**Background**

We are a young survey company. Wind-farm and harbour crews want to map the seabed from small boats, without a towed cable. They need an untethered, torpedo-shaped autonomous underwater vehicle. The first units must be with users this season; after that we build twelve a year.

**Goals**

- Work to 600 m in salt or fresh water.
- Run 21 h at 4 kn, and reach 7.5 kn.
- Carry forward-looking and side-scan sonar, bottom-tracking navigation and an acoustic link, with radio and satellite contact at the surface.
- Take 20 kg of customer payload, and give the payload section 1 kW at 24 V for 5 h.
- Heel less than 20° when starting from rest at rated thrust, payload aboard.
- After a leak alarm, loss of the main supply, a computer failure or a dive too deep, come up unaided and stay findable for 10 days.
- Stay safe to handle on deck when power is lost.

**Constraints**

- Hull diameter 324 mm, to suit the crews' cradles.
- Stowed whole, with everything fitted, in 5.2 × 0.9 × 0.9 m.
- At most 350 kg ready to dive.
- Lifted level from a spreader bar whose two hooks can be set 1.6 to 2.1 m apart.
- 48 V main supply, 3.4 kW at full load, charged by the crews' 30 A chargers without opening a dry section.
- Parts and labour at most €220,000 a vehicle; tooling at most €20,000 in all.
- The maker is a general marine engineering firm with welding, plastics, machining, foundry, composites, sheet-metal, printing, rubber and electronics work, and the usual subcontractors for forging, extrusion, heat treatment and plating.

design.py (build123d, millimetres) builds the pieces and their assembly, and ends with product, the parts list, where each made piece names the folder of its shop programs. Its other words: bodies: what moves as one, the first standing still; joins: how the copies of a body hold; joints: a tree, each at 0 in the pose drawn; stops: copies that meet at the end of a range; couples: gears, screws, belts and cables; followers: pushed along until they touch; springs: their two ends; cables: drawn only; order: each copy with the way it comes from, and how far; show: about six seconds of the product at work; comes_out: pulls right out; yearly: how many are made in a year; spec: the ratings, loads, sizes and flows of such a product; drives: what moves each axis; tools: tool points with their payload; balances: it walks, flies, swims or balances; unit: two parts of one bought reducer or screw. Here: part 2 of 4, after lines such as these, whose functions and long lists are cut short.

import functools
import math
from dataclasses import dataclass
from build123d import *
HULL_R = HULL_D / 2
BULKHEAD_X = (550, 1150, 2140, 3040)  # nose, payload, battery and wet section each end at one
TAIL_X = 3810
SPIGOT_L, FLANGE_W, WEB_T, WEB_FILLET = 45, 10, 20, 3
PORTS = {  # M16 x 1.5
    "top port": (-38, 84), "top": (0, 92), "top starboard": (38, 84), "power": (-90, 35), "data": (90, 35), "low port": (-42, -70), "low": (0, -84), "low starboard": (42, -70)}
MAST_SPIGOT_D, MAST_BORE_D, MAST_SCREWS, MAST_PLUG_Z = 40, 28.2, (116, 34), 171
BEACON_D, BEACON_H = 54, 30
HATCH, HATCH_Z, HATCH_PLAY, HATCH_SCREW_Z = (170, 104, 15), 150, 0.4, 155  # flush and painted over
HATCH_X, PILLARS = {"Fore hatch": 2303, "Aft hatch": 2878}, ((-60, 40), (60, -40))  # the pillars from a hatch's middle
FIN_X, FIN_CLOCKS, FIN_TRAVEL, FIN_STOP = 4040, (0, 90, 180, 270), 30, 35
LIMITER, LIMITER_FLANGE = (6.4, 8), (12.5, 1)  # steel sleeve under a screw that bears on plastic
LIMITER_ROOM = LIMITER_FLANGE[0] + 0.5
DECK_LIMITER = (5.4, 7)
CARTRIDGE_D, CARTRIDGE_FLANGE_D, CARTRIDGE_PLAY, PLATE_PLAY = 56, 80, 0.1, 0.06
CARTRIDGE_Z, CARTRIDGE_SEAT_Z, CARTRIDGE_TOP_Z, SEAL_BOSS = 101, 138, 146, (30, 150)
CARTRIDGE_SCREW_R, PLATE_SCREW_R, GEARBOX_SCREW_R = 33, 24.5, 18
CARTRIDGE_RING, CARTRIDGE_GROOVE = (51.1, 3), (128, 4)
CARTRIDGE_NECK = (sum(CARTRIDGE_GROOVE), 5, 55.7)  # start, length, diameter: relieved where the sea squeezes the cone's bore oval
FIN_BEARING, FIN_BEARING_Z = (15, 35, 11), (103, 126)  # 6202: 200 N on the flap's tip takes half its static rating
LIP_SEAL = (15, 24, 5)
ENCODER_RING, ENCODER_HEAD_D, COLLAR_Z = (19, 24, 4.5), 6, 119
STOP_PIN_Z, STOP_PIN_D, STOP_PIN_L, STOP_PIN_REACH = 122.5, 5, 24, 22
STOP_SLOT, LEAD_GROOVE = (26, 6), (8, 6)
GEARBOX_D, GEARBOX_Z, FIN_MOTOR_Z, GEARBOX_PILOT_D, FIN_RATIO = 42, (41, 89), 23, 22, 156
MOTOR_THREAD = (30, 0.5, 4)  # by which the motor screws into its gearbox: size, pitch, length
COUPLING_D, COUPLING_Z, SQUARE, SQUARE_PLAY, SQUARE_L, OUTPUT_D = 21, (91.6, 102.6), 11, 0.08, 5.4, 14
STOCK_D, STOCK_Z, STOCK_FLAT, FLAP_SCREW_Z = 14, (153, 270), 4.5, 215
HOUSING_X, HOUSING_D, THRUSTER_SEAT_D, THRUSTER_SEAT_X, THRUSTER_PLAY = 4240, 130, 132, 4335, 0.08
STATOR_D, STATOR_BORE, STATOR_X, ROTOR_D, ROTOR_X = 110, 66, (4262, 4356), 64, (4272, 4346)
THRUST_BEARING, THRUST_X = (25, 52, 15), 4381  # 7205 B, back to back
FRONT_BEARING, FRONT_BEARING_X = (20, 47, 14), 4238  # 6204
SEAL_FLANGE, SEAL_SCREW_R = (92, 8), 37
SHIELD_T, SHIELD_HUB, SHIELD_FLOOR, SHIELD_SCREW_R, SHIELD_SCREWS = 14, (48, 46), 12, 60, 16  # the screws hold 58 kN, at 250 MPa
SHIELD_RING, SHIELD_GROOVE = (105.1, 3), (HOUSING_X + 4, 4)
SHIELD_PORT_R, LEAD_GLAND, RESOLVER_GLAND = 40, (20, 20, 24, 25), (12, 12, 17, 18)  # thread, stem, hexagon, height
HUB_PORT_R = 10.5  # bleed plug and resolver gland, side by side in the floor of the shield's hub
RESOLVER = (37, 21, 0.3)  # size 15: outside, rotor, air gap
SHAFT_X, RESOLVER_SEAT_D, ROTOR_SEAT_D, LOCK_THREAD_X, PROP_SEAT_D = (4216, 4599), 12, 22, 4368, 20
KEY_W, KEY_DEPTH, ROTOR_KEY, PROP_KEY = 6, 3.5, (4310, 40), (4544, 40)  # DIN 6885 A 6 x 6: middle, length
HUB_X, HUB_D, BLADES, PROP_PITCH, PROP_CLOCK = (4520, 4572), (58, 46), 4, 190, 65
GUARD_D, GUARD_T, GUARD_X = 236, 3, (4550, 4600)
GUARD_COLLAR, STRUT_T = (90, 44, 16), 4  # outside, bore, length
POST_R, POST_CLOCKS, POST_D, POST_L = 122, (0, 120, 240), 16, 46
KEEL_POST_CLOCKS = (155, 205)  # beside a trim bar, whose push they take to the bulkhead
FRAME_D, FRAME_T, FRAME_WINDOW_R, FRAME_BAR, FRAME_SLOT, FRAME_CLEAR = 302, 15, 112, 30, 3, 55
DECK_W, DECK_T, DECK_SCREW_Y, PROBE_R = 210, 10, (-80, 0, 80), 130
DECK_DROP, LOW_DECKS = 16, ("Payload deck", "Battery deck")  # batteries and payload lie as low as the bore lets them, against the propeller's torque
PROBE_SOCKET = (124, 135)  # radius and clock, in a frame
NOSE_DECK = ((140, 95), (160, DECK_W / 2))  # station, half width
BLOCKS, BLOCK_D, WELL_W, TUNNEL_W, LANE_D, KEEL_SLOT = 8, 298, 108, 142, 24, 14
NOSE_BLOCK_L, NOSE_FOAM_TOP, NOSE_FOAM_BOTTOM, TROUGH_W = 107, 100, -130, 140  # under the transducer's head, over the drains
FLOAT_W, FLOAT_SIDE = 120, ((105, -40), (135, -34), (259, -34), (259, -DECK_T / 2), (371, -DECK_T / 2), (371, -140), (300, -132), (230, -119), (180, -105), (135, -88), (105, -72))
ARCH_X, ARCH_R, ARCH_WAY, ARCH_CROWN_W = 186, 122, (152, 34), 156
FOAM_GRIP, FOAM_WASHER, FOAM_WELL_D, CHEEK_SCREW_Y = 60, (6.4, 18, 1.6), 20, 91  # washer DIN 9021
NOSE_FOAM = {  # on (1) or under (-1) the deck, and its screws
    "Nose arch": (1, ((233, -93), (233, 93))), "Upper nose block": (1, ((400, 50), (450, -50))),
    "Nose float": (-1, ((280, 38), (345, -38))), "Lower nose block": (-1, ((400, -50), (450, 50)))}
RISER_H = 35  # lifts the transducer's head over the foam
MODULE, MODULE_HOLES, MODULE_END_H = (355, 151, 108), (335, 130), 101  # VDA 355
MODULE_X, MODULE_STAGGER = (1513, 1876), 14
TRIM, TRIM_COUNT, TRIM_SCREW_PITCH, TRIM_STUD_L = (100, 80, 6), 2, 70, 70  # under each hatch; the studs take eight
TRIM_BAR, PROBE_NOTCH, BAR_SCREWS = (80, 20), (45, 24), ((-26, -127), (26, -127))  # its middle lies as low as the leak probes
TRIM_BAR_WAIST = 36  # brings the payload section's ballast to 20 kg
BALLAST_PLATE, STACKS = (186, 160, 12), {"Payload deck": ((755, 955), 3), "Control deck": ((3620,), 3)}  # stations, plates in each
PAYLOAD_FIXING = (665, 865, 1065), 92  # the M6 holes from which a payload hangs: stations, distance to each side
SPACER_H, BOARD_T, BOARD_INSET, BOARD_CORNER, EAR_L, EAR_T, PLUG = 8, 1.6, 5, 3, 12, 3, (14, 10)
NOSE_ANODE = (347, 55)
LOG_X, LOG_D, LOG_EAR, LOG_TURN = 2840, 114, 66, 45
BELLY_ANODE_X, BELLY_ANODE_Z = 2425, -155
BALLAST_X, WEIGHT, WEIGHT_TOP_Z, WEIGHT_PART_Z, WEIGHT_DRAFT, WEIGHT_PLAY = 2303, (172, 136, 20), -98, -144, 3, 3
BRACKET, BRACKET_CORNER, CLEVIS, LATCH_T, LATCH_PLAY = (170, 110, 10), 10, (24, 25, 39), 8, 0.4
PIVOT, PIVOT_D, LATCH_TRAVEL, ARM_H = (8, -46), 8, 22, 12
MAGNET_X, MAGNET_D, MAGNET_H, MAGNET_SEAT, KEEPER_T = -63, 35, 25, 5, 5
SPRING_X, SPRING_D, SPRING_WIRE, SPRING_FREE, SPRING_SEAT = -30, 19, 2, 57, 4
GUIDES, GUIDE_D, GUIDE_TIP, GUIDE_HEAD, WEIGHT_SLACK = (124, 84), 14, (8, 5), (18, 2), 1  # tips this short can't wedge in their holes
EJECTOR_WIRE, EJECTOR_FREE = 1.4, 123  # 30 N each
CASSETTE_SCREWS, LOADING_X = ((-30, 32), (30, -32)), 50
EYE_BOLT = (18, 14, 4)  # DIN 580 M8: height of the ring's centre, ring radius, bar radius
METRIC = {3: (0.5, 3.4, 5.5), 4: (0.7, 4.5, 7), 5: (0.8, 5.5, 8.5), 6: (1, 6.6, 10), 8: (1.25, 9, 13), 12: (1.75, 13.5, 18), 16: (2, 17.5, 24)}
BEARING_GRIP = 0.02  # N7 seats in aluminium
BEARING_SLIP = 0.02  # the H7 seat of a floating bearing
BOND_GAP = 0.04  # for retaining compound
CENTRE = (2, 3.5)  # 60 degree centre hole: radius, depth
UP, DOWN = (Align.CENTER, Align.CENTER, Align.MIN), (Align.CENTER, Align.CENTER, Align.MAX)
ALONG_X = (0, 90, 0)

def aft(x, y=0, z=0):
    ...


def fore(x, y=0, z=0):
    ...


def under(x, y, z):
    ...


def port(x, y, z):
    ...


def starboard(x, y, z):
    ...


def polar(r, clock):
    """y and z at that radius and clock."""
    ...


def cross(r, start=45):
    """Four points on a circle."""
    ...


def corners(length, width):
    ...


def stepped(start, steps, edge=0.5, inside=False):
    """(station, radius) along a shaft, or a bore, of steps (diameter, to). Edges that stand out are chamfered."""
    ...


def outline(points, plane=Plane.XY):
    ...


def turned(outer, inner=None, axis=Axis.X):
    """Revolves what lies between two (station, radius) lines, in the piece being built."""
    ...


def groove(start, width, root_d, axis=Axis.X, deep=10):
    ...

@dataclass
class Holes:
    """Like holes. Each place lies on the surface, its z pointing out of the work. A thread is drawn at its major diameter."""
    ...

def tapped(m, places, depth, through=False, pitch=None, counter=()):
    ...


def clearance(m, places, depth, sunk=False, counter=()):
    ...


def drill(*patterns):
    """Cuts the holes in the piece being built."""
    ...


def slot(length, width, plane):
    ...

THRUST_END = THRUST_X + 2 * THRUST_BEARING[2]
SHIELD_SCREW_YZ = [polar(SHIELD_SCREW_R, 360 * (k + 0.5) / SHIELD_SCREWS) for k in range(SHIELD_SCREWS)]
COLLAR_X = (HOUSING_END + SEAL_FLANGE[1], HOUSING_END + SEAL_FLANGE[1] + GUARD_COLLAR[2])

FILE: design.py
COLLAR_OUTSIDE = stepped(COLLAR_X[0], [(GUARD_COLLAR[0], COLLAR_X[1])])
COLLAR_BORE = stepped(COLLAR_X[0], [(GUARD_COLLAR[1], COLLAR_X[1])], inside=True)
COLLAR_HOLES = [clearance(5, [aft(COLLAR_X[1], y, z) for y, z in cross(SEAL_SCREW_R)], GUARD_COLLAR[2])]


def make_guard_collar():
    with BuildPart() as collar:
        turned(COLLAR_OUTSIDE, COLLAR_BORE)
        drill(*COLLAR_HOLES)
    return collar.part


def make_guard_strut():
    """Rises ahead of the blades, then runs aft over their tips."""
    foot, top = GUARD_COLLAR[0] / 2, GUARD_D / 2 - GUARD_T - 0.03
    knee, heel = COLLAR_X[0] + 26, COLLAR_X[1] + 22
    with BuildPart() as strut:
        with BuildSketch() as shape:
            add(outline([(COLLAR_X[0] + 2, foot), (COLLAR_X[1] - 2, foot), (heel, top - 9), (GUARD_X[1] - 10, top - 9), (GUARD_X[1] - 6, top), (knee, top)]))
            fillet(shape.vertices().filter_by(lambda v: round(v.X) in (knee, heel)), 8)
        extrude(amount=STRUT_T)
    return strut.part


def make_guard_ring():
    with BuildPart() as ring:
        turned([(GUARD_X[0], GUARD_D / 2), (GUARD_X[1], GUARD_D / 2)], [(x, GUARD_D / 2 - GUARD_T) for x in GUARD_X])
    return ring.part


# ---------------------------------------------------------------- fin cartridge

ENCODER_Z, BEARING_TOP_Z = (z + FIN_BEARING[2] for z in FIN_BEARING_Z)
LIP_SEAL_Z, OUTER_SHOULDER_D = SEAL_BOSS[1] - 2 * LIP_SEAL[2], FIN_BEARING[1] - 4
CARTRIDGE_OUTSIDE = stepped(CARTRIDGE_Z, [(CARTRIDGE_D - CARTRIDGE_PLAY, CARTRIDGE_SEAT_Z), (CARTRIDGE_FLANGE_D, CARTRIDGE_TOP_Z), SEAL_BOSS], 0.8)
CARTRIDGE_BORE = stepped(CARTRIDGE_Z, [(FIN_BEARING[1] - BEARING_GRIP, BEARING_TOP_Z), (OUTER_SHOULDER_D, BEARING_TOP_Z + 1), (FIN_BEARING[0] + 1, LIP_SEAL_Z), (LIP_SEAL[1], SEAL_BOSS[1])], inside=True)
ENCODER_HEAD_Z, LEAD_FLOOR = ENCODER_Z + (ENCODER_HEAD_D + 1) / 2, CARTRIDGE_D / 2 - LEAD_GROOVE[1]
CARTRIDGE_HOLES = {
    "flange": clearance(4, [Pos(x, y, CARTRIDGE_TOP_Z) for x, y in cross(CARTRIDGE_SCREW_R)], CARTRIDGE_TOP_Z - CARTRIDGE_SEAT_Z, sunk=True),
    "plate": tapped(3, [under(x, y, CARTRIDGE_Z) for x, y in cross(PLATE_SCREW_R)], 9.5),
    "encoder": Holes([fore(-CARTRIDGE_D / 2, 0, ENCODER_HEAD_Z)], ENCODER_HEAD_D, (CARTRIDGE_D - FIN_BEARING[1]) / 2, True),
    "stops": Holes([Rot(0, 0, way * FIN_STOP) * aft(CARTRIDGE_D / 2, way * (STOP_PIN_D - STOP_SLOT[1]) / 2, STOP_PIN_Z) for way in (-1, 1)], STOP_SLOT[1], 12, True),
}
LEAD_GROOVE_L = ENCODER_HEAD_Z + 1 - CARTRIDGE_Z


def make_fin_cartridge():
    """Holds the seals, bearings and encoder of one fin. The stop pin swings in the slot and lands along the wall of a hole at each end.
    The encoder's head goes in from the side once the spindle is home, and its lead lies straight down the groove."""
    with BuildPart() as cartridge:
        turned(CARTRIDGE_OUTSIDE, CARTRIDGE_BORE, Axis.Z)
        groove(*CARTRIDGE_GROOVE, CARTRIDGE_RING[0], Axis.Z)
        groove(*CARTRIDGE_NECK, Axis.Z, deep=1)
        extrude(slot(*STOP_SLOT, Plane((0, 0, STOP_PIN_Z), (0, 1, 0), (1, 0, 0))), CARTRIDGE_D / 2, mode=Mode.SUBTRACT)
        extrude(slot(2 * LEAD_GROOVE_L + LEAD_GROOVE[0], LEAD_GROOVE[0], Plane((-LEAD_FLOOR, 0, CARTRIDGE_Z), (0, 0, 1), (-1, 0, 0))), LEAD_GROOVE[1], mode=Mode.SUBTRACT)
        drill(*CARTRIDGE_HOLES.values())
    return cartridge.part


FIN_COLLAR_D, FLAT_Z = 21, STOCK_Z[0] + 3
SQUARE_Z = (COUPLING_Z[0] - 0.1, COUPLING_Z[1] + 0.1)  # the shoulders between which the coupling floats
FIN_SHAFT = stepped(SQUARE_Z[1] - SQUARE_L, [(FIN_BEARING[0], ENCODER_Z), (ENCODER_RING[0], COLLAR_Z), (FIN_COLLAR_D, FIN_BEARING_Z[1]), (FIN_BEARING[0], STOCK_Z[0] - 2)], 0.3)[:-2]
FIN_SHAFT += [(STOCK_Z[0] - 2, FIN_BEARING[0] / 2), (STOCK_Z[0], STOCK_D / 2), *stepped(STOCK_Z[0], [(STOCK_D, STOCK_Z[1])], 1)[2:]]  # a taper leads the seals on
FIN_SHAFT_HOLES = [
    Holes([aft(FIN_COLLAR_D / 2, 0, STOP_PIN_Z)], STOP_PIN_D + BOND_GAP, FIN_COLLAR_D / 2 + STOP_PIN_L - STOP_PIN_REACH + 0.5, reamed=True),
    tapped(4, [port(0, -STOCK_D / 2, FLAP_SCREW_Z)], STOCK_D, through=True),
]


def square_end(start):
    """Cuts a drive square on the shaft being built."""
    with BuildSketch(Plane.XY.offset(start)) as waste:
        Circle(COUPLING_D / 2)
        Rectangle(SQUARE - SQUARE_PLAY, SQUARE - SQUARE_PLAY, mode=Mode.SUBTRACT)
    extrude(waste.sketch, SQUARE_L, mode=Mode.SUBTRACT)


def make_fin_shaft():
    """Of cold-drawn bar, 350 MPa. A square below takes the drive; a flat above passes it to the flap, and faces aft, where the bending is least."""
    with BuildPart() as shaft:
        turned(FIN_SHAFT, [(FIN_SHAFT[0][0], 0), (STOCK_Z[1] - CENTRE[1], 0), (STOCK_Z[1], CENTRE[0])], Axis.Z)
        square_end(FIN_SHAFT[0][0])
        with Locations((STOCK_FLAT + 5, 0, FLAT_Z)):
            Box(10, 20, STOCK_Z[1] - FLAT_Z, align=UP, mode=Mode.SUBTRACT)
        drill(*FIN_SHAFT_HOLES)
    return shaft.part


COUPLING_OUTSIDE = stepped(COUPLING_Z[0], [(COUPLING_D, COUPLING_Z[1])], 0.3)


def make_coupling_sleeve():
    """Of quenched and tempered bar. It floats on two ISO 5211 squares of 11, so the gearbox feels no bending."""
    with BuildPart() as sleeve:
        turned(COUPLING_OUTSIDE, axis=Axis.Z)
        with Locations((0, 0, COUPLING_Z[0])):
            Box(SQUARE, SQUARE, COUPLING_Z[1] - COUPLING_Z[0], align=UP, mode=Mode.SUBTRACT)
    return sleeve.part


PLATE_T = CARTRIDGE_Z - GEARBOX_Z[1]
PLATE_OUTSIDE = stepped(GEARBOX_Z[1], [(CARTRIDGE_D - 1, CARTRIDGE_Z), (FIN_BEARING[1] - PLATE_PLAY, FIN_BEARING_Z[0])], 0.4)
PLATE_BORE = stepped(GEARBOX_Z[1], [(GEARBOX_PILOT_D, GEARBOX_Z[1] + 3), (24, CARTRIDGE_Z), (OUTER_SHOULDER_D, FIN_BEARING_Z[0])], 0.4, inside=True)
PLATE_HOLES = {
    "gearbox": clearance(3, [Pos(x, y, FIN_BEARING_Z[0]) for x, y in cross(GEARBOX_SCREW_R, 0)], FIN_BEARING_Z[0] - GEARBOX_Z[1], counter=(6, 8)),
    "cartridge": clearance(3, [under(x, y, GEARBOX_Z[1]) for x, y in cross(PLATE_SCREW_R)], PLATE_T),
}


def make_gearbox_plate():
    """Carries the gearmotor; its spigot takes the sea's push on the shaft from the lower bearing."""
    with BuildPart() as plate:
        turned(PLATE_OUTSIDE, PLATE_BORE, Axis.Z)
        with Locations((-LEAD_FLOOR, 0, GEARBOX_Z[1])):
            Box(LEAD_GROOVE[1], LEAD_GROOVE[0], PLATE_T, align=(Align.MAX, Align.CENTER, Align.MIN), mode=Mode.SUBTRACT)
        drill(*PLATE_HOLES.values())
    return plate.part


# ---------------------------------------------------------------- inside the thruster

SHIELD_X, FRONT_BEARING_END = HOUSING_X - SHIELD_T, FRONT_BEARING_X + FRONT_BEARING[2]
SHIELD_START, RESOLVER_X = SHIELD_X - SHIELD_HUB[1], (SHAFT_X[0], FRONT_BEARING_X - 2)
SHIELD_ROOM_X, SHIELD_WALL = SHIELD_START + SHIELD_FLOOR, FRONT_BEARING_END - SHIELD_X
SHIELD_OUTSIDE = stepped(SHIELD_START, [(SHIELD_HUB[0], SHIELD_X), (HOUSING_D, HOUSING_X), (STATOR_D - 0.06, FRONT_BEARING_END)], 1)
SHIELD_BORE = stepped(SHIELD_ROOM_X, [(RESOLVER[0] - 3, RESOLVER_X[0]), (RESOLVER[0], RESOLVER_X[1]), (FRONT_BEARING[1] + BEARING_SLIP, FRONT_BEARING_END)], inside=True)
SHIELD_BORE[:2] = [(SHIELD_ROOM_X, SHIELD_BORE[1][1])]  # blind
LEAD_YZ = polar(SHIELD_PORT_R, 45)
SHIELD_HOLES = {
    "housing": clearance(5, [fore(SHIELD_X, y, z) for y, z in SHIELD_SCREW_YZ], SHIELD_T),
    "resolver": tapped(RESOLVER_GLAND[0], [fore(SHIELD_START, 0, -HUB_PORT_R)], SHIELD_FLOOR, through=True, pitch=1.5),
    "leads": tapped(LEAD_GLAND[0], [fore(SHIELD_X, *LEAD_YZ)], SHIELD_WALL, through=True, pitch=1.5),
    "bleed": tapped(12, [fore(SHIELD_START, 0, HUB_PORT_R)], SHIELD_FLOOR, through=True, pitch=1.5),
    "probe": tapped(4, [fore(SHIELD_X, 0, -SHIELD_PORT_R)], 12),
}


def make_end_shield():
    """The pressure wall between the thruster's oil and the dry tail. It carries the resolver, and the front bearing floats in it; it slides on
    while the leads are drawn through its glands. The thruster is filled tail down through its valve until oil comes at the bleed plug, then its highest point;
    with that shut, the pump draws the compensators' rods out to their mark."""
    with BuildPart() as shield:
        turned(SHIELD_OUTSIDE, [(SHIELD_START, 0), (SHIELD_ROOM_X, 0), *SHIELD_BORE])
        groove(*SHIELD_GROOVE, SHIELD_RING[0], deep=3)
        drill(*SHIELD_HOLES.values())
    return shield.part


SHAFT_COLLAR_END, NUT_THREAD_X, PROP_SEAT_PLAY = THRUST_END + 6, HUB_X[1] - 5, 0.04
SLEEVE_SEAT_END = HUB_X[0] - 1  # short of the hub, which bears on the seal's sleeve alone
SHAFT_STEPS = [
    (RESOLVER_SEAT_D, FRONT_BEARING_X - 2), (FRONT_BEARING[0], FRONT_BEARING_END), (ROTOR_SEAT_D, LOCK_THREAD_X), (THRUST_BEARING[0], THRUST_END),
    (31, SHAFT_COLLAR_END), (THRUST_BEARING[0], SLEEVE_SEAT_END), (PROP_SEAT_D - PROP_SEAT_PLAY, NUT_THREAD_X), (16, SHAFT_X[1]),
]
SHAFT_OUTSIDE = stepped(SHAFT_X[0], SHAFT_STEPS, 1)
SHAFT_RELIEFS = ((THRUST_X, 3, 22.6), (NUT_THREAD_X, 4, 13))  # behind the M25 x 1.5 and M16 threads
KEYSEATS = ((*ROTOR_KEY, ROTOR_SEAT_D / 2 - KEY_DEPTH), (*PROP_KEY, PROP_SEAT_D / 2 - KEY_DEPTH))  # middle, length, floor


def make_propeller_shaft():
    with BuildPart() as shaft:
        turned(SHAFT_OUTSIDE, [(SHAFT_X[0], CENTRE[0]), (SHAFT_X[0] + CENTRE[1], 0), (SHAFT_X[1] - CENTRE[1], 0), (SHAFT_X[1], CENTRE[0])])
        for relief in SHAFT_RELIEFS:
            groove(*relief)
        for x, length, floor in KEYSEATS:
            extrude(slot(length, KEY_W, Plane((x, 0, floor))), KEY_W, mode=Mode.SUBTRACT)
    return shaft.part


# ---------------------------------------------------------------- equipment


def deck_z(deck):
    return -DECK_DROP if deck in LOW_DECKS else 0


@dataclass
class Unit:
    """A case with an ear at each end, on (side 1) or under (side -1) a deck.
    A plug is ("fore" or "aft", dy, height), or ("out" or "in", dx, dy): away from the deck, or through it.
    A case that is sunk lies so deep in a fork of its deck, and has its ears at its sides; one that is raised stands on a riser."""

    bought: str
    deck: str
    x: float
    ys: tuple
    side: int
    size: tuple
    grams: int
    plugs: dict
    sunk: float = 0
    raised: float = 0

    def place(self, y):
        return (Pos if self.side > 0 else under)(self.x, y, deck_z(self.deck) + self.side * (DECK_T / 2 + self.raised))

    def ears(self):
        length, width, _ = self.size
        if self.sunk:
            return corners(length / 2, width + EAR_L + 2)
        return corners(length + EAR_L, min(width - 20, 120)) if width > 80 else [(way * (length + EAR_L) / 2, 0) for way in (-1, 1)]

    def socket(self, name):
        face, a, b = self.plugs[name]
        length, _, height = self.size
        return {"fore": fore(-length / 2, self.side * a, b), "aft": aft(length / 2, self.side * a, b), "out": Pos(a, self.side * b, height), "in": under(a, self.side * b, 0)}[face]

    def plug(self, name, copy=0):
        return self.place(self.ys[copy]) * self.socket(name) * Pos(0, 0, PLUG[1])


FINS = ("upper rudder", "port elevator", "lower rudder", "starboard elevator")
FIN_PLUGS = {f"{fin} {lead}": ("aft", dy, height) for fin, dy in zip(FINS, (10, -30, -10, 30)) for lead, height in (("motor", 18), ("encoder", 35))}
FAN, FAN_SIZE = "circulating fan 60 x 60 x 38 on a foot, 24 V 8 W, with thermostat", (38, 60, 60)
UNITS = {
    "Forward sonar": Unit("multibeam imaging sonar 512 beams 24 V 30 W", "Nose deck", 193, (0,), 1, (125, 122, 62), 1500, {"line": ("aft", -46, 14)}, sunk=36),
    "Acoustic transducer": Unit("acoustic link and USBL transducer", "Nose deck", 327, (0,), 1, (64, 64, 100), 1100, {"line": ("aft", 14, 44)}, raised=RISER_H),
    "Side-scan array": Unit("side-scan sonar array 900 kHz", "Nose deck", 259, (-83, 83), -1, (200, 40, 32), 600, {"line": ("in", 70, 0)}),
    "Sonar processor": Unit("sonar processor with storage, CAN and leak input 24 V 60 W", "Payload deck", 800, (0,), 1, (170, 120, 60), 1800, {
        "sonar": ("fore", -24, 45), "depth": ("out", -65, 0), "leak": ("out", -65, -40), "trunk": ("out", -30, 20), "supply": ("out", 60, -40), "modem": ("out", 60, 0), "receiver": ("out", -65, 45)}),
    "Side-scan receiver": Unit("side-scan transceiver 24 V 15 W", "Payload deck", 715, (0,), -1, (110, 130, 40), 700, {
        "port": ("in", -35, -48), "starboard": ("in", -35, 48), "processor": ("aft", 35, 25)}),
    "Acoustic modem": Unit("acoustic modem 24 V 60 W", "Payload deck", 990, (10,), 1, (110, 60, 35), 500, {"transducer": ("out", 25, 15), "processor": ("out", -30, -10)}),
    "Payload converter": Unit("DC/DC converter 48 V to 24 V 1000 W, with a second outlet, fused and capped", "Payload deck", 975, (-65,), 1, (120, 70, 40), 800, {
        "in": ("fore", -22, 28), "out": ("out", -30, 5), "fan": ("out", 0, 22), "payload": ("in", 0, 0)}),
    "Payload fan": Unit(FAN, "Payload deck", 910, (40,), -1, FAN_SIZE, 150, {"line": ("in", 0, -16)}),
    "Junction box": Unit("battery junction box 48 V with 100 A main fuse, 60 A aft, 30 A payload and 30 A charge fuses, precharge, contactor and battery monitor", "Battery deck", 1266, (0,), 1, (56, 204, 50), 1300, {
        "payload": ("fore", -90, 40), "trunk fore": ("fore", 90, 40), "power": ("aft", -90, 40), "trunk aft": ("aft", 90, 40), "charge": ("out", 0, -78), "switch": ("out", 0, 78),
        "module 1": ("out", 0, -30), "module 2": ("out", 0, 30), "module 3": ("in", 0, 30), "module 4": ("in", 0, -30), "leak": ("in", 0, 0)}),
    "Water switch": Unit("two-wire sea switch 30 V 1 A, 100 bar, shut only while immersed, guarded against a wet film", "Wet deck", 2915, (-56,), -1, (32, 26, 24), 45, {
        "magnet": ("out", -8, 0), "line": ("out", 8, 0)}),
    "Inertial unit": Unit("fibre-optic inertial navigation unit 24 V 12 W", "Control deck", 3215, (-5,), 1, (130, 110, 70), 1600, {"line": ("out", 40, -25)}),
    "Ethernet switch": Unit("Ethernet switch with PoE 24 V 8 W", "Control deck", 3215, (80,), 1, (110, 46, 40), 250, {
        "trunk": ("fore", 14, 28), "computer": ("out", -42, 0), "inertial": ("out", -14, 0), "supply": ("out", 14, 0), "radio": ("out", 42, 0)}),
    "Radio unit": Unit("mesh, 4G, WLAN, satellite message and GNSS unit 24 V 15 W, with a 2 W standby input for GNSS and messages alone", "Control deck", 3380, (35,), 1, (120, 90, 35), 550, {
        "mast": ("out", -40, -15), "switch": ("out", -20, 25), "beacon": ("out", 30, 25)}),
    "Thruster contactor": Unit("contactor 48 V 100 A with 24 V coil, precharge, 50 A fuse and 15 A fused tap", "Control deck", 3380, (-68,), 1, (80, 70, 50), 600, {
        "in": ("fore", -22, 30), "out": ("aft", -16, 30), "tap": ("out", 22, 0), "coil": ("out", -22, 0)}),
    "Thruster drive": Unit("brushless servo drive 48 V 60 A, 100 A peak", "Control deck", 3630, (-62,), 1, (160, 80, 50), 900, {
        "in": ("fore", -22, 30), "phases": ("aft", -18, 32), "resolver": ("aft", 20, 32), "bus": ("out", -50, 15), "fan": ("out", -65, -15)}),
    "Control fan": Unit(FAN, "Control deck", 3490, (-35,), 1, FAN_SIZE, 150, {"line": ("out", 0, 0)}),
    "Fin drive": Unit("four-axis brushless servo drive 24 V 4 x 5 A", "Control deck", 3662, (42,), 1, (110, 110, 45), 550, {**FIN_PLUGS, "supply": ("out", 0, 35), "bus": ("out", -35, -20)}),
    "Emergency battery": Unit("lithium primary battery 21.6 V 12 Ah with fuse, protection and thermistor", "Control deck", 3215, (-55,), -1, (110, 80, 50), 800, {"out": ("out", 35, -22)}),
    "Mission computer": Unit("fanless computer 24 V 25 W", "Control deck", 3245, (52,), -1, (150, 100, 45), 900, {
        "log": ("fore", -10, 32), "switch": ("out", -40, 25), "supply": ("out", 50, -25), "control": ("out", 50, 25)}),
    "Hotel converter": Unit("DC/DC converter 48 V to 24 V 400 W", "Control deck", 3668, (-40,), -1, (110, 70, 30), 450, {"in": ("out", 0, -20), "out": ("out", -35, 15)}),
}


@dataclass
class Board:
    """One of the maker's boards, on four spacers on the control deck; its connectors' places are on the board."""

    x: float
    y: float
    side: int
    size: tuple
    plugs: dict

    def place(self):
        return Pos(self.x, self.y, DECK_T / 2 + SPACER_H) if self.side > 0 else under(self.x, self.y, -DECK_T / 2 - SPACER_H)

    def ears(self):
        return corners(self.size[0] - 2 * BOARD_INSET, self.size[1] - 2 * BOARD_INSET)

    def plug(self, name):
        return self.place() * Pos(*self.plugs[name], BOARD_T)


BOARDS = {
    "Control board": Board(3520, 45, 1, (100, 80), {"supply": (-28, 29), "emergency": (0, 29), "computer": (28, 29), "trunk": (-30, -29), "thruster": (-10, -29), "fins": (22, -29)}),
    "Emergency board": Board(3385, -50, -1, (140, 90), {
        "battery": (-48, 34), "key": (-30, 34), "depth": (-10, 34), "contactor": (14, 34), "supply": (46, 34),
        "magnet": (-50, -34), "leak": (-34, -34), "aft leak": (-22, -34), "tail leak": (-10, -34), "beacon": (16, -34), "control": (46, -34)}),
    "Power board": Board(3530, 0, -1, (100, 80), {"in": (26, 28), "emergency": (-26, 28), "switch": (-30, -28), "computer": (-10, -28), "control": (10, -28), "fins": (30, -28)}),
}


def bare_board(name):
    with BuildSketch() as laminate:
        RectangleRounded(*BOARDS[name].size, BOARD_CORNER)
        with Locations(*BOARDS[name].ears()):
            Circle(1.6, mode=Mode.SUBTRACT)
    extrude(laminate.sketch, BOARD_T)


def make_control_board():
    with BuildPart() as board:
        bare_board("Control board")
    return board.part


def make_emergency_board():
    with BuildPart() as board:
        bare_board("Emergency board")
    return board.part


def make_power_board():
    with BuildPart() as board:
        bare_board("Power board")
    return board.part


# ---------------------------------------------------------------- racks

FRAME_AT = WEB_T / 2 + POST_L  # from the middle of the bulkhead that carries the rack
SLOT_FLOOR = FRAME_T - FRAME_SLOT
RACK_ENDS = zip(("Payload deck", "Battery deck", "Wet deck", "Control deck"), BULKHEAD_X, (*BULKHEAD_X[1:], TAIL_X + FLANGE_W / 2))
DECKS = {"Nose deck": (NOSE_DECK[0][0], BULKHEAD_X[0] - FRAME_AT - SLOT_FLOOR)} | {name: (start + FRAME_AT + SLOT_FLOOR, end - FRAME_CLEAR - SLOT_FLOOR) for name, start, end in RACK_ENDS}
DECK_WINDOWS = {  # middle, length, width
    "Nose deck": [(422, 0, 76, 76)],
    "Payload deck": [(682, 0, 60, 56), (800, 0, 130, 76), (985, 70, 150, 46), (975, -65, 90, 44)],
    "Battery deck": [(x + MODULE_STAGGER / 2, 0, 290, 140) for x in MODULE_X],
    "Wet deck": [(2520, 0, 140, 150), (2690, 0, 140, 150)],
    "Control deck": [(3220, 20, 90, 110), (3380, 35, 100, 60), (3380, -50, 70, 60), (3662, 42, 80, 70)],
}
MODULES = [Pos(0, 0, -DECK_DROP) * place * Rot(0, 0, 180) for place in [Pos(x, 0, DECK_T / 2) for x in MODULE_X] + [under(x + MODULE_STAGGER, 0, -DECK_T / 2) for x in MODULE_X]]
FRAME_SLOT_SIZE = (DECK_W + 16, DECK_T + 0.2)
BAR_SLOT_SIZE = (sum(TRIM_BAR) + 0.6, TRIM_BAR[1] + 0.4)
FRAME_HOLES = {
    "posts": Holes([aft(FRAME_T, *polar(POST_R, clock)) for clock in POST_CLOCKS + KEEL_POST_CLOCKS], LIMITER[1] + 0.2, FRAME_T, True, counter=(LIMITER_ROOM, FRAME_T / 2)),
    "probe": tapped(4, [aft(SLOT_FLOOR, 0, -PROBE_R)], SLOT_FLOOR, through=True),
    "socket": tapped(12, [fore(0, *polar(*PROBE_SOCKET))], FRAME_T, through=True, pitch=1),
}


def slot_holes(z):
    """For the screws into the ends of a deck at that height, and of a trim bar."""
    return Holes([aft(SLOT_FLOOR, *at) for at in (*((y, z) for y in DECK_SCREW_Y), *BAR_SCREWS)], DECK_LIMITER[1] + 0.2, SLOT_FLOOR, True)


def frame_outline(z):
    with BuildSketch(Plane.YZ) as windows:
        Circle(FRAME_WINDOW_R)
        with Locations((0, z)):
            Rectangle(FRAME_D, FRAME_BAR, mode=Mode.SUBTRACT)
        fillet(windows.vertices(), 12)
    with BuildSketch(Plane.YZ) as disc:
        Circle(FRAME_D / 2)
    return disc.sketch - windows.sketch


def rack_frame(z):
    """A rack stands on its two frames, in the hull's bore or drawn out onto the bench.
    The deck's end, at that height, is screwed into one slot and a trim bar's into the other, and the cables pass its windows."""
    extrude(frame_outline(z), FRAME_T)
    for size, height in ((FRAME_SLOT_SIZE, z), (BAR_SLOT_SIZE, -PROBE_R)):
        extrude(slot(*size, Plane((SLOT_FLOOR, 0, height), (0, 1, 0), (1, 0, 0))), FRAME_SLOT, mode=Mode.SUBTRACT)
    drill(*FRAME_HOLES.values(), slot_holes(z))


def make_rack_frame():
    with BuildPart() as frame:
        rack_frame(0)
    return frame.part


def make_low_frame():
    with BuildPart() as frame:
        rack_frame(-DECK_DROP)
    return frame.part


POST_OUTSIDE, POST_BORE_D = stepped(0, [(POST_D, POST_L)]), 7


def make_rack_post():
    with BuildPart() as post:
        turned(POST_OUTSIDE, [(0, POST_BORE_D / 2), (POST_L, POST_BORE_D / 2)], Axis.Z)
    return post.part

def deck_outline(name):
    start, end = DECKS[name]
    side = [*(NOSE_DECK if name == "Nose deck" else [(start, DECK_W / 2)]), (end, DECK_W / 2)]
    plane = Plane.XY.offset(-DECK_T / 2)
    with BuildSketch(plane) as deck:
        add(outline(side + [(x, -y) for x, y in side[::-1]]))
        for x, y, length, width in DECK_WINDOWS[name]:
            with Locations((x, y)):
                RectangleRounded(length, width, 12, mode=Mode.SUBTRACT)
        for unit in (unit for unit in UNITS.values() if unit.deck == name):
            if unit.sunk:
                with Locations((unit.x - unit.size[0] / 2, 0)):
                    RectangleRounded(2 * unit.size[0] + 2, unit.size[1] + 2, 4, mode=Mode.SUBTRACT)
            for face, dx, dy in unit.plugs.values():
                if face == "in":
                    with Locations(*[(unit.x + dx, y + dy) for y in unit.ys]):
                        Circle(PLUG[0] / 2 + 3, mode=Mode.SUBTRACT)
    return deck.sketch


LOG_EARS = [Pos(LOG_X, 0, 0) * Rot(0, 0, LOG_TURN) * Pos(way * LOG_EAR, 0, 0) for way in (-1, 1)]
TRIM_STUDS = [(x + way * TRIM_SCREW_PITCH / 2, 0) for x in HATCH_X.values() for way in (-1, 1)]
HATCH_PILLARS = [(x + dx, y) for x in HATCH_X.values() for dx, y in PILLARS]
CASSETTE_HOLES = clearance(6, [Pos(BALLAST_X + dx, y, DECK_T / 2) for dx, y in CASSETTE_SCREWS], DECK_T, sunk=True)


def deck_holes(name):
    """Tapped holes for all that the deck carries, and for the frames on its ends."""
    start, end = DECKS[name]
    spots = {3: [], 4: [], 6: []}
    for unit in (unit for unit in UNITS.values() if unit.deck == name):
        spots[4] += [(unit.x + dx, y + dy) for y in unit.ys for dx, dy in unit.ears()]
    if name == "Nose deck":
        spots[6] += [NOSE_ANODE, *(at for _, screws in NOSE_FOAM.values() for at in screws)]
    if name == "Payload deck":
        stations, side = PAYLOAD_FIXING
        spots[6] += [(x, way * side) for x in stations for way in (-1, 1)]
    if name == "Battery deck":
        spots[6] += [(module.position.X + dx, dy) for module in MODULES for dx, dy in corners(*MODULE_HOLES)]
    if name == "Wet deck":
        spots[6] += [(ear.position.X, ear.position.Y) for ear in LOG_EARS]
        spots[6] += [*TRIM_STUDS, *HATCH_PILLARS, (BELLY_ANODE_X, 0)]
        spots[6] += [(screw.position.X, screw.position.Y) for screw in seated(CHEEK_HOLE, CHEEKS)]
    if name == "Control deck":
        spots[3] += [(board.x + dx, board.y + dy) for board in BOARDS.values() for dx, dy in board.ears()]
    ends = [aft(end, y) for y in DECK_SCREW_Y] + [fore(start, y) for y in DECK_SCREW_Y if name != "Nose deck"]
    holes = [tapped(m, [Pos(x, y, DECK_T / 2) for x, y in at], DECK_T, through=True) for m, at in spots.items() if at] + [tapped(5, ends, 15)]
    return holes + [CASSETTE_HOLES] if name == "Wet deck" else holes


def deck_plate(name):
    extrude(deck_outline(name), DECK_T, dir=(0, 0, 1))
    drill(*deck_holes(name))


def make_nose_deck():
    with BuildPart() as deck:
        deck_plate("Nose deck")
    return deck.part


def make_payload_deck():
    with BuildPart() as deck:
        deck_plate("Payload deck")
    return deck.part


def make_battery_deck():
    with BuildPart() as deck:
        deck_plate("Battery deck")
    return deck.part


def make_wet_deck():
    with BuildPart() as deck:
        deck_plate("Wet deck")
    return deck.part


def make_control_deck():
    with BuildPart() as deck:
        deck_plate("Control deck")
    return deck.part


BLOCK_X = DECKS["Wet deck"][0] + FRAME_SLOT
BLOCK_L = (DECKS["Wet deck"][1] - FRAME_SLOT - BLOCK_X) / BLOCKS
BAY_BLOCKS = (0, 1, BLOCKS - 2, BLOCKS - 1)  # under the hatches, where only cheeks stand
DECK_SLOT = (DECK_W + DECK_T + 2, DECK_T + 0.6)
FLOATED = (0, (DECK_SLOT[1] - DECK_T) / 2)  # the slot's middle: the foam bears on the deck's underside
CHEEKS = [Pos(BLOCK_X + (k + side) * BLOCK_L, 0, 0) * Rot(0, 0, 180 * side) for k in BAY_BLOCKS for side in (0, 1)]
NOSE_BLOCK_X = DECKS["Nose deck"][1] - FRAME_SLOT - NOSE_BLOCK_L
FOAM_SEAT_Z = DECK_T / 2 + FOAM_GRIP


def foam_holes(side, screws, reach):
    """For the screws of foam that stands on (1) or under (-1) a deck and reaches so far from the axis; where that is past FOAM_SEAT_Z, each washer lies in a well."""
    well = (FOAM_WELL_D, reach - FOAM_SEAT_Z) if reach > FOAM_SEAT_Z else ()
    return clearance(6, [(Pos if side > 0 else under)(x, y, side * reach) for x, y in screws], reach - DECK_T / 2, counter=well)


FOAM_REACH = {"Nose arch": FOAM_SEAT_Z, "Upper nose block": FOAM_SEAT_Z, "Nose float": -min(z for _, z in FLOAT_SIDE), "Lower nose block": -NOSE_FOAM_BOTTOM}
FOAM_HOLES = {name: foam_holes(*NOSE_FOAM[name], reach) for name, reach in FOAM_REACH.items()}
CHEEK_HOLE = foam_holes(-1, [(BLOCK_L / 2, CHEEK_SCREW_Y)], -NOSE_FOAM_BOTTOM)


def block_outline():
    with BuildSketch(Plane.YZ) as block:
        Circle(BLOCK_D / 2)
        with Locations(FLOATED):
            SlotOverall(*DECK_SLOT, mode=Mode.SUBTRACT)
        Rectangle(KEEL_SLOT, BLOCK_D, align=(Align.CENTER, Align.MAX), mode=Mode.SUBTRACT)
        with Locations(*[PORTS[name] for name in ("top port", "top starboard", "power", "data", "low port")]):
            Circle(LANE_D / 2, mode=Mode.SUBTRACT)
    return block.sketch


def make_buoyancy_block():
    """Threaded on the wet deck and bonded to it, where it covers no screw, with ways for the cables."""
    with BuildPart() as block:
        extrude(block_outline(), BLOCK_L)
    return block.part


def cheek_outline():
    y, z = PORTS["data"]
    with BuildSketch(Plane.YZ) as cheek:
        Circle(BLOCK_D / 2)
        split(bisect_by=Plane.YZ.offset(WELL_W / 2))
        Rectangle(TUNNEL_W, BLOCK_D, align=(Align.CENTER, Align.MAX), mode=Mode.SUBTRACT)
        with Locations(FLOATED):
            SlotOverall(*DECK_SLOT, mode=Mode.SUBTRACT)
        with Locations((0, z)):
            SlotOverall(2 * y + LANE_D, LANE_D, mode=Mode.SUBTRACT)
    return cheek.sketch


def make_buoyancy_cheek():
    """Slid onto a deck's edge beside a hatch's well, and held by one screw: it comes off for the post screws.
    A trunk cable lies in its open lane. Of the blocks' rigid foam"""
    with BuildPart() as cheek:
        extrude(cheek_outline(), BLOCK_L)
        drill(CHEEK_HOLE)
    return cheek.part


def make_nose_float():
    """Screwed under the nose deck, between the side-scan beams; it carries the payload's end of the hull. Of the blocks' rigid foam"""
    with BuildPart() as block:
        with BuildSketch(Plane.XZ) as side:
            add(outline(FLOAT_SIDE))
            fillet(side.vertices().sort_by_distance(FLOAT_SIDE[2])[0], 9)
        extrude(amount=FLOAT_W / 2, both=True)
        drill(FOAM_HOLES["Nose float"])
    return block.part


def slice_of(r, low, high):
    """What lies of a disc between two heights, in the sketch being built."""
    Circle(r)
    with Locations((0, (low + high) / 2)):
        Rectangle(2 * r, high - low, mode=Mode.INTERSECT)


def make_nose_arch():
    """Screwed on the nose deck, over the forward sonar and under the transducer's horizon. Of the blocks' rigid foam"""
    with BuildPart() as bridge:
        with BuildSketch(Plane.YZ.offset(ARCH_X)):
            slice_of(ARCH_R, DECK_T / 2, NOSE_FOAM_TOP)
            RectangleRounded(ARCH_WAY[0], 2 * ARCH_WAY[1], 6, mode=Mode.SUBTRACT)
            with Locations(*[(way * (ARCH_CROWN_W + ARCH_R) / 2, FOAM_SEAT_Z + ARCH_R / 2) for way in (-1, 1)]):
                RectangleRounded(ARCH_R, ARCH_R, 6, mode=Mode.SUBTRACT)
        extrude(amount=BLOCK_L)
        drill(FOAM_HOLES["Nose arch"])
    return bridge.part


def make_upper_nose_block():
    """Stays under the transducer's horizon and clear of the vents. With dome and ring off, its trough leads a hand and the vacuum hose to the payload section's valve;
    it lifts off its cables for the post screws. Of the blocks' rigid foam"""
    y, z = PORTS["data"]
    with BuildPart() as block:
        with BuildSketch(Plane.YZ.offset(NOSE_BLOCK_X)):
            slice_of(BLOCK_D / 2, DECK_T / 2, NOSE_FOAM_TOP)
            with Locations((0, NOSE_FOAM_TOP)):
                RectangleRounded(TROUGH_W, 2 * (NOSE_FOAM_TOP - FOAM_SEAT_Z), 9, mode=Mode.SUBTRACT)
            with Locations((-y, 0), (y, 0)):
                SlotOverall(2 * z + LANE_D, LANE_D, rotation=90, mode=Mode.SUBTRACT)
        extrude(amount=NOSE_BLOCK_L)
        drill(FOAM_HOLES["Upper nose block"])
    return block.part


def make_lower_nose_block():
    """Screwed under the nose deck; the water runs to the drains under its flat. Of the blocks' rigid foam"""
    with BuildPart() as block:
        with BuildSketch(Plane.YZ.offset(NOSE_BLOCK_X)):
            slice_of(BLOCK_D / 2, NOSE_FOAM_BOTTOM, -DECK_T / 2)
        extrude(amount=NOSE_BLOCK_L)
        drill(FOAM_HOLES["Lower nose block"])
    return block.part


TRANSDUCER = UNITS["Acoustic transducer"]
RISER = (TRANSDUCER.size[0] + 2 * EAR_L, TRANSDUCER.size[1], RISER_H)
RISER_HOLES = clearance(4, [Pos(x, y, RISER_H) for x, y in TRANSDUCER.ears()], RISER_H)


def make_transducer_riser():
    """The head, the top 30 of the transducer, then looks out level all round but astern, where the hull itself stands 6 to 10 degrees high."""
    with BuildPart() as riser:
        Box(*RISER, align=UP)
        drill(RISER_HOLES)
    return riser.part


def stack_holes(thick):
    return [clearance(6, [Pos(way * TRIM_SCREW_PITCH / 2, 0, thick) for way in (-1, 1)], thick)]


def stack_plate(length, width, thick):
    with BuildSketch() as shape:
        RectangleRounded(length, width, 10)
    extrude(shape.sketch, thick)
    drill(*stack_holes(thick))


def make_trim_weight():
    """Set through the hatches: one at the fore stack adds 0.3 kg and no pitch, one moved to the aft stack lifts the nose 2 degrees."""
    with BuildPart() as weight:
        stack_plate(*TRIM)
    return weight.part


def make_ballast_plate():
    """Slid in from the side and bolted from below. The six under the payload deck and their bar come out for 20 kg of payload; one from each end and the trim weights, for fresh water."""
    with BuildPart() as plate:
        stack_plate(*BALLAST_PLATE)
    return plate.part


BAR_TOP_Z = TRIM_BAR[1] / 2 - PROBE_R


def bar_holes(deck):
    """For the plates' bolts, and for the frames' screws in its ends."""
    start, end = DECKS[deck]
    bolts = [under(x + way * TRIM_SCREW_PITCH / 2, 0, BAR_TOP_Z - TRIM_BAR[1]) for x in STACKS[deck][0] for way in (-1, 1)]
    return [clearance(6, bolts, TRIM_BAR[1]), tapped(5, [face(x, y, z) for face, x in ((fore, start), (aft, end)) for y, z in BAR_SCREWS], 15)]


def trim_bar(deck, waist=0):
    """Lies in the bilge, screwed to both of a rack's frames, and carries its ballast plates."""
    (start, end), (width, thick) = DECKS[deck], TRIM_BAR
    length = end - start
    with BuildSketch(Plane(((start + end) / 2, 0, BAR_TOP_Z))) as bar:
        Rectangle(length, width)
        with Locations(*[(way * length / 2, 0) for way in (-1, 1)]):
            SlotOverall(2 * PROBE_NOTCH[0], PROBE_NOTCH[1], mode=Mode.SUBTRACT)
        if waist:
            with Locations(*[(0, way * (waist + width) / 2) for way in (-1, 1)]):
                RectangleRounded(length - 3 * PROBE_NOTCH[0], width, 10, mode=Mode.SUBTRACT)
    extrude(bar.sketch, -thick)
    drill(*bar_holes(deck))


def make_payload_trim_bar():
    with BuildPart() as bar:
        trim_bar("Payload deck", TRIM_BAR_WAIST)
    return bar.part


def make_control_trim_bar():
    with BuildPart() as bar:
        trim_bar("Control deck")
    return bar.part


# ---------------------------------------------------------------- drop weight and its release, about BALLAST_X

BRACKET_Z = -DECK_T / 2 - BRACKET[2]
ARM_Z = PIVOT[1] + ARM_H / 2
EYE_Z = WEIGHT_TOP_Z + EYE_BOLT[0]
TOE_Z = EYE_Z + math.sqrt((EYE_BOLT[1] - EYE_BOLT[2]) ** 2 - (LATCH_T / 2) ** 2)
WEIGHT_HOLES = [
    tapped(8, [Pos(0, 0, WEIGHT_TOP_Z)], 16),
    Holes([Pos(x, y, WEIGHT_TOP_Z) for x, y in corners(*GUIDES)], GUIDE_TIP[0] + 2, GUIDE_TIP[1] + 1),
    Holes([Pos(way * LOADING_X, 0, WEIGHT_TOP_Z) for way in (-1, 1)], 9, HULL_R + WEIGHT_TOP_Z, True),
]


def weight_casting(stock=0):
    """Drafted both ways from its parting, so that it is free of the window as soon as it moves; its belly follows the hull."""
    with BuildPart() as casting:
        with BuildSketch(Plane.XY.offset(WEIGHT_PART_Z)) as plan:
            RectangleRounded(*WEIGHT)
        extrude(plan.sketch, WEIGHT_TOP_Z - WEIGHT_PART_Z + stock, taper=WEIGHT_DRAFT)
        extrude(plan.sketch, -20, taper=WEIGHT_DRAFT)
        Cylinder(HULL_R, 2 * WEIGHT[0], rotation=ALONG_X, mode=Mode.INTERSECT)
    return casting.part


def make_drop_weight():
    """The same either way round. It is pushed home, and a rod up its fore way then shuts the latch onto the magnet with 90 N."""
    casting = weight_casting()
    with BuildPart() as weight:
        add(casting)
        drill(*WEIGHT_HOLES)
    return weight.part


BRACKET_HOLES = {
    "deck": tapped(6, [Pos(x, y, -DECK_T / 2) for x, y in CASSETTE_SCREWS], BRACKET[2], through=True),
    "guides": Holes([under(x, y, BRACKET_Z) for x, y in corners(*GUIDES)], GUIDE_D, BRACKET[2], True, reamed=True),
    "magnet": clearance(5, [Pos(MAGNET_X, 0, -DECK_T / 2)], BRACKET[2] - MAGNET_SEAT, sunk=True),
    "pivot": Holes([port(PIVOT[0], -CLEVIS[1] / 2, PIVOT[1])], PIVOT_D, CLEVIS[1], True, reamed=True),
}
BRACKET_SEATS = {"spring": (SPRING_X, SPRING_D + 1, SPRING_SEAT), "magnet": (MAGNET_X, MAGNET_D + 0.5, MAGNET_SEAT)}  # place, size, depth


def make_latch_bracket():
    with BuildPart() as bracket:
        with BuildSketch(Plane.XY.offset(BRACKET_Z)):
            RectangleRounded(*BRACKET[:2], BRACKET_CORNER)
        extrude(amount=BRACKET[2])
        with Locations((PIVOT[0], 0, BRACKET_Z)):
            Box(*CLEVIS, align=DOWN)
            Box(CLEVIS[0], LATCH_T + LATCH_PLAY, CLEVIS[2], align=DOWN, mode=Mode.SUBTRACT)
        for x, d, depth in BRACKET_SEATS.values():
            with Locations((x, 0, BRACKET_Z)):
                Cylinder(d / 2, depth, align=UP, mode=Mode.SUBTRACT)
        with Locations(*[(x, y, -DECK_T / 2) for x, y in corners(*GUIDES)]):
            Cylinder(GUIDE_HEAD[0] / 2 + 0.5, GUIDE_HEAD[1] + 0.1, align=DOWN, mode=Mode.SUBTRACT)
        drill(*BRACKET_HOLES.values())
    return bracket.part


LATCH_HOLES = [
    Holes([Pos(*PIVOT, LATCH_T)], PIVOT_D + 0.1, LATCH_T, True, reamed=True),
    tapped(4, [starboard(MAGNET_X, ARM_Z, LATCH_T / 2)], ARM_H, through=True),
]


def make_latch():
    """A bell crank. The weight hangs on its toe just ahead of the pivot, and the spring opens it when the magnet lets go; the heel then meets the bracket.
    Spring, weight and ejectors pull the keeper with 90 N of the 200 that the magnet holds."""
    (x, z), swing, heel = PIVOT, math.radians(LATCH_TRAVEL), 40
    heel_z = z + (BRACKET_Z - z - heel * math.sin(swing)) / math.cos(swing)
    tip = MAGNET_X - MAGNET_D / 2
    peg = [(SPRING_X + 5.5, ARM_Z), (SPRING_X + 3, ARM_Z + 5), (SPRING_X - 3, ARM_Z + 5), (SPRING_X - 5.5, ARM_Z)]
    hook = [(x - 14, ARM_Z - ARM_H), (x - 2, z - 16), (x - 2, TOE_Z), (x - 12, TOE_Z), (x - 12, TOE_Z - 6), (x - 4, TOE_Z - 12), (x + 11, TOE_Z - 12), (x + 13, z - 10)]
    back = [(x + heel, z + 2), (x + heel, heel_z), (x - 12, heel_z), (x - 18, ARM_Z)]
    with BuildPart() as latch:
        extrude(outline([(tip, ARM_Z), (tip, ARM_Z - ARM_H), *hook, *back, *peg]), LATCH_T, dir=(0, 0, 1))
        drill(*LATCH_HOLES)
    return latch.part


GUIDE_TOP_Z, GUIDE_GRIP_Z = -DECK_T / 2 - 0.1, BRACKET_Z - 4
GUIDE_POST = stepped(WEIGHT_TOP_Z - GUIDE_TIP[1], [(GUIDE_TIP[0], WEIGHT_TOP_Z + WEIGHT_SLACK), (GUIDE_D - 1.5, GUIDE_GRIP_Z - 2)], 1)[:-2]
GUIDE_POST += [(GUIDE_GRIP_Z - 2, GUIDE_D / 2 - 0.75), (GUIDE_GRIP_Z, GUIDE_D / 2 + 0.02), (GUIDE_TOP_Z - GUIDE_HEAD[1], GUIDE_D / 2 + 0.02)]
GUIDE_POST += stepped(GUIDE_TOP_Z - GUIDE_HEAD[1], [(GUIDE_HEAD[0], GUIDE_TOP_Z)], 0.3)


def make_guide_post():
    """Pressed into the bracket, its head caught under the deck; its seat grips an ejector's end coil. The weight hangs just clear of its shoulder."""
    with BuildPart() as post:
        turned(GUIDE_POST, [(GUIDE_POST[0][0], CENTRE[0]), (GUIDE_POST[0][0] + CENTRE[1], 0), (GUIDE_TOP_Z, 0)], Axis.Z)
    return post.part


EJECTOR_D, EJECTOR_L = GUIDE_D + 2 * EJECTOR_WIRE, BRACKET_Z - WEIGHT_TOP_Z


def make_ejector_spring():
    """Four throw the weight clear, however the hull lies."""
    with BuildPart() as spring:
        Cylinder(EJECTOR_D / 2, EJECTOR_L, align=UP)
        Cylinder(GUIDE_D / 2, EJECTOR_L, align=UP, mode=Mode.SUBTRACT)
    return spring.part


SPRING_L = BRACKET_Z + SPRING_SEAT - ARM_Z


def make_latch_spring():
    with BuildPart() as spring:
        Cylinder(SPRING_D / 2, SPRING_L, align=UP)
        Cylinder(SPRING_D / 2 - SPRING_WIRE, SPRING_L, align=UP, mode=Mode.SUBTRACT)
    return spring.part


# ---------------------------------------------------------------- bought parts


def rings(*steps, bore=0, axis=Axis.Z):
    """A stack of cylinders (diameter, from, to)."""
    with BuildPart() as part:
        turned([(at, d / 2) for d, start, end in steps for at in (start, end)], [(steps[0][1], bore / 2), (steps[-1][2], bore / 2)], axis)
    return part.part


def hexagon(flats, start, end, mode=Mode.ADD):
    with BuildSketch(Plane.XY.offset(start)) as sketch:
        RegularPolygon(flats / 2, 6, major_radius=False)
    extrude(sketch.sketch, end - start, mode=mode)


def cap_screw(m, length):
    head = METRIC[m][2] / 2
    with BuildPart() as screw:
        turned([(-length, 0.4 * m), (0.1 * m - length, m / 2), (0, m / 2), (0, head), (0.9 * m, head), (m, head - 0.1 * m)], axis=Axis.Z)
        hexagon(round(1.6 * m) / 2, 0.45 * m, m, Mode.SUBTRACT)
    return screw.part


def sunk_screw(m, length):
    with BuildPart() as screw:
        turned([(-length, 0.4 * m), (0.1 * m - length, m / 2), (-0.62 * m, m / 2), (0, 1.12 * m)], axis=Axis.Z)
        hexagon(round(1.25 * m) / 2, -0.44 * m, 0, Mode.SUBTRACT)
    return screw.part


def lock_nut(m, flats, high, overall):
    with BuildPart() as nut:
        hexagon(flats, 0, high)
        turned([(high, 0.47 * flats), (overall, 0.4 * flats)], axis=Axis.Z)
        Cylinder(m / 2, overall, align=UP, mode=Mode.SUBTRACT)
    return nut.part


def back_nut(m, flats):
    with BuildPart() as nut:
        hexagon(flats, 0, m / 2)
        Cylinder(m / 2, m / 2, align=UP, mode=Mode.SUBTRACT)
    return nut.part


PILLAR_L, ANODE_PILLAR_L, PILLAR_STUD, PILLAR_THREAD = HATCH_Z - DECK_T / 2, -BELLY_ANODE_Z - DECK_T / 2, 9, 14


def pillar(length):
    """A hexagon spacer with an M6 stud below and an M6 thread above."""
    with BuildPart() as spacer:
        hexagon(10, 0, length)
        Cylinder(3, PILLAR_STUD, align=DOWN)
        drill(tapped(6, [Pos(0, 0, length)], PILLAR_THREAD))
    return spacer.part


def shoulder_screw():
    with BuildPart() as screw:
        turned([(-CLEVIS[1] - 11, 3), (-CLEVIS[1], 3), (-CLEVIS[1], PIVOT_D / 2 - 0.015), (0, PIVOT_D / 2 - 0.015), (0, 6.5), (5.5, 6.5)], axis=Axis.Z)
        hexagon(4, 2.5, 5.5, Mode.SUBTRACT)
    return screw.part


def limiter(length, sleeve=LIMITER):
    return rings((sleeve[1], -length, 0), (LIMITER_FLANGE[0], 0, LIMITER_FLANGE[1]), bore=sleeve[0])


def dowel(d, length):
    with BuildPart() as pin:
        turned(stepped(0, [(d, length)], d / 10), axis=Axis.Z)
    return pin.part


def o_ring(bore, cord):
    with BuildPart() as ring:
        Torus((bore + cord) / 2, cord / 2)
    return ring.part


def inner_ring(bore, outside, width):
    return rings((bore + 0.32 * (outside - bore), 0, width), bore=bore)


def outer_ring(bore, outside, width):
    return rings((outside, 0, width), bore=bore + 0.32 * (outside - bore) + 0.1)


def key(length):
    with BuildPart() as part:
        extrude(slot(length, KEY_W, Plane.XY), KEY_W)
    return part.part


CONNECTOR_L, CONNECTOR_TAIL = 45, WEB_T + 8


def port_fitting(length, body_d, stem=CONNECTOR_TAIL):
    """An M16 x 1.5 fitting with a face seal under its hexagon."""
    with BuildPart() as fitting:
        hexagon(22, 0, 8)
        Cylinder(8, stem, align=DOWN)
        if length > 8:
            Cylinder(body_d / 2, length, align=UP)
    return fitting.part


def unit_case(name):
    unit = UNITS[name]
    length, width, height = unit.size
    with BuildPart() as case:
        with Locations((0, 0, -unit.sunk)):
            Box(length, width, height, align=UP)
        fillet(case.edges().filter_by(Axis.Z), 30 if name == "Acoustic transducer" else 4)
        Box(*((length / 2 + 2 * EAR_L, width + 2 * EAR_L + 2) if unit.sunk else (length + 2 * EAR_L, width)), EAR_T, align=UP)
        for plug in unit.plugs:
            with Locations(unit.socket(plug) * Pos(0, 0, PLUG[1])):
                Cylinder(PLUG[0] / 2, PLUG[1] + 12, align=DOWN)
        if unit.bought == FAN:
            with BuildSketch(Plane((0, 0, height / 2 + 1), (0, 1, 0), (1, 0, 0))):
                Circle(width / 2 - 3)
                Circle(width / 5, mode=Mode.SUBTRACT)
                Rectangle(width, 3, mode=Mode.SUBTRACT)
            extrude(amount=length, both=True, mode=Mode.SUBTRACT)
        drill(clearance(4, [Pos(x, y, EAR_T) for x, y in unit.ears()], EAR_T))
    return case.part


MODULE_PLUG = (150, 30, MODULE[2] + 8)


def battery_module():
    length, width, height = MODULE
    with BuildPart() as module:
        Box(length, width, MODULE_END_H, align=UP)
        Box(length - 40, width, height, align=UP)
        with Locations(MODULE_PLUG):
            Box(30, 16, 16, align=(Align.MAX, Align.CENTER, Align.CENTER))
        drill(clearance(6, [Pos(x, y, MODULE_END_H) for x, y in corners(*MODULE_HOLES)], MODULE_END_H))
    return module.part


LOG_PLUG, LOG_EAR_T = (54, 0, -30), 6


def doppler_log():
    """Its convex four-beam head lies in the belly."""
    top, rim, apex = -DECK_T / 2, -150, -HULL_R - 6
    with BuildPart() as log:
        with BuildSketch(Plane.XZ):
            with BuildLine():
                head = TangentArc((0, apex), (LOG_D / 2, rim), tangent=(1, 0))
                Polyline(head @ 1, (LOG_D / 2, rim + 40), (45, rim + 46), (45, top), (0, top), head @ 0)
            make_face()
        revolve(axis=Axis.Z)
        extrude(slot(2 * LOG_EAR + 18, 18, Plane.XY.offset(top).rotated((0, 0, LOG_TURN))), -LOG_EAR_T)
        with Locations(aft(*LOG_PLUG)):
            Cylinder(PLUG[0] / 2, 25, align=DOWN)
        drill(clearance(6, [Rot(0, 0, LOG_TURN) * under(way * LOG_EAR, 0, top - LOG_EAR_T) for way in (-1, 1)], LOG_EAR_T))
    return log.part


def beacon():
    with BuildPart() as cap:
        Cylinder(BEACON_D / 2, BEACON_H, align=UP)
        fillet(cap.edges().group_by(Axis.Z)[-1], 18)
        Cylinder(MAST_BORE_D / 2 - 0.1, 16, align=DOWN)
    return cap.part


GLAND_LEAD, GLAND_STEM, SWITCH_STEM, CHARGE_STEM = (-14, 0, 9), 22, 26, 30


def deck_gland():
    with BuildPart() as gland:
        Cylinder(11, 15, align=UP)
        fillet(gland.edges().group_by(Axis.Z)[-1], 5)
        Cylinder(8, GLAND_STEM, align=DOWN)
        with Locations(fore(*GLAND_LEAD)):
            Cylinder(5, 12, align=DOWN)
    return gland.part


def eye_bolt():
    high, ring_r, bar_r = EYE_BOLT
    with BuildPart() as bolt:
        turned([(-13, 4), (0, 4), (0, 10), (3, 10), (6, 6)], axis=Axis.Z)
        with Locations(aft(0, 0, high)):
            Torus(ring_r, bar_r)
    return bolt.part


def holding_magnet():
    with BuildPart() as magnet:
        Cylinder(MAGNET_D / 2, MAGNET_H, align=DOWN)
        drill(tapped(5, [Pos()], 8))
    return magnet.part


KEEPER_HOLE = clearance(4, [Pos(0, 0, KEEPER_T)], KEEPER_T, sunk=True)


def keeper():
    with BuildPart() as plate:
        Cylinder(MAGNET_D / 2, KEEPER_T, align=UP)
        drill(KEEPER_HOLE)
    return plate.part


FIN_MOTOR_LEAD, ENCODER_LEAD = (-14, 0, FIN_MOTOR_Z), (-LEAD_FLOOR - 2.5, 0, ENCODER_HEAD_Z - ENCODER_HEAD_D / 2)
CARRIER_Z, SUN_Z = (GEARBOX_Z[1] - 11, GEARBOX_Z[1] - 4), GEARBOX_Z[0] + 7


def fin_stator():
    top, (d, _, length) = GEARBOX_Z[0], MOTOR_THREAD
    with BuildPart() as stator:
        outside = [(FIN_MOTOR_Z, GEARBOX_D / 2), (top, GEARBOX_D / 2), (top, d / 2), (top + length, d / 2)]
        turned(outside, [(FIN_MOTOR_Z, 0), (FIN_MOTOR_Z + 3, 0), (FIN_MOTOR_Z + 3, 14), (top - 3, 14), (top - 3, 2.03), (top + length, 2.03)], Axis.Z)
    return stator.part


def encoder_head():
    return rings((ENCODER_HEAD_D - BOND_GAP, 1 - CARTRIDGE_D / 2, -ENCODER_RING[1] / 2 - 0.4), axis=Axis.X)


def fin_rotor():
    return rings((27.4, FIN_MOTOR_Z + 3.1, GEARBOX_Z[0] - 3.1), (4, GEARBOX_Z[0] - 3.1, SUN_Z + 10))


def sun_pinion():
    with BuildPart() as sun:
        turned([(SUN_Z, 5), (CARRIER_Z[0] - 0.5, 5)], [(SUN_Z, 2 + BOND_GAP / 2), (SUN_Z + 10, 2 + BOND_GAP / 2), (SUN_Z + 10, 0), (CARRIER_Z[0] - 0.5, 0)], Axis.Z)
    return sun.part


def fin_gearbox():
    (bottom, top), (low, high) = GEARBOX_Z, (CARRIER_Z[0] - 0.05, CARRIER_Z[1] + 0.05)
    with BuildPart() as gearbox:
        outside = [(bottom, GEARBOX_D / 2), (top, GEARBOX_D / 2), (top, GEARBOX_PILOT_D / 2 - 0.02), (top + 2, GEARBOX_PILOT_D / 2 - 0.02)]
        mouth = [(bottom, MOTOR_THREAD[0] / 2), (bottom + 6, MOTOR_THREAD[0] / 2), (bottom + 6, 5.05)]
        turned(outside, [*mouth, (low, 5.05), (low, 13.05), (high, 13.05), (high, OUTPUT_D / 2 + 0.03), (top + 2, OUTPUT_D / 2 + 0.03)], Axis.Z)
        drill(tapped(3, [Pos(x, y, top) for x, y in cross(GEARBOX_SCREW_R, 0)], 8))
    return gearbox.part
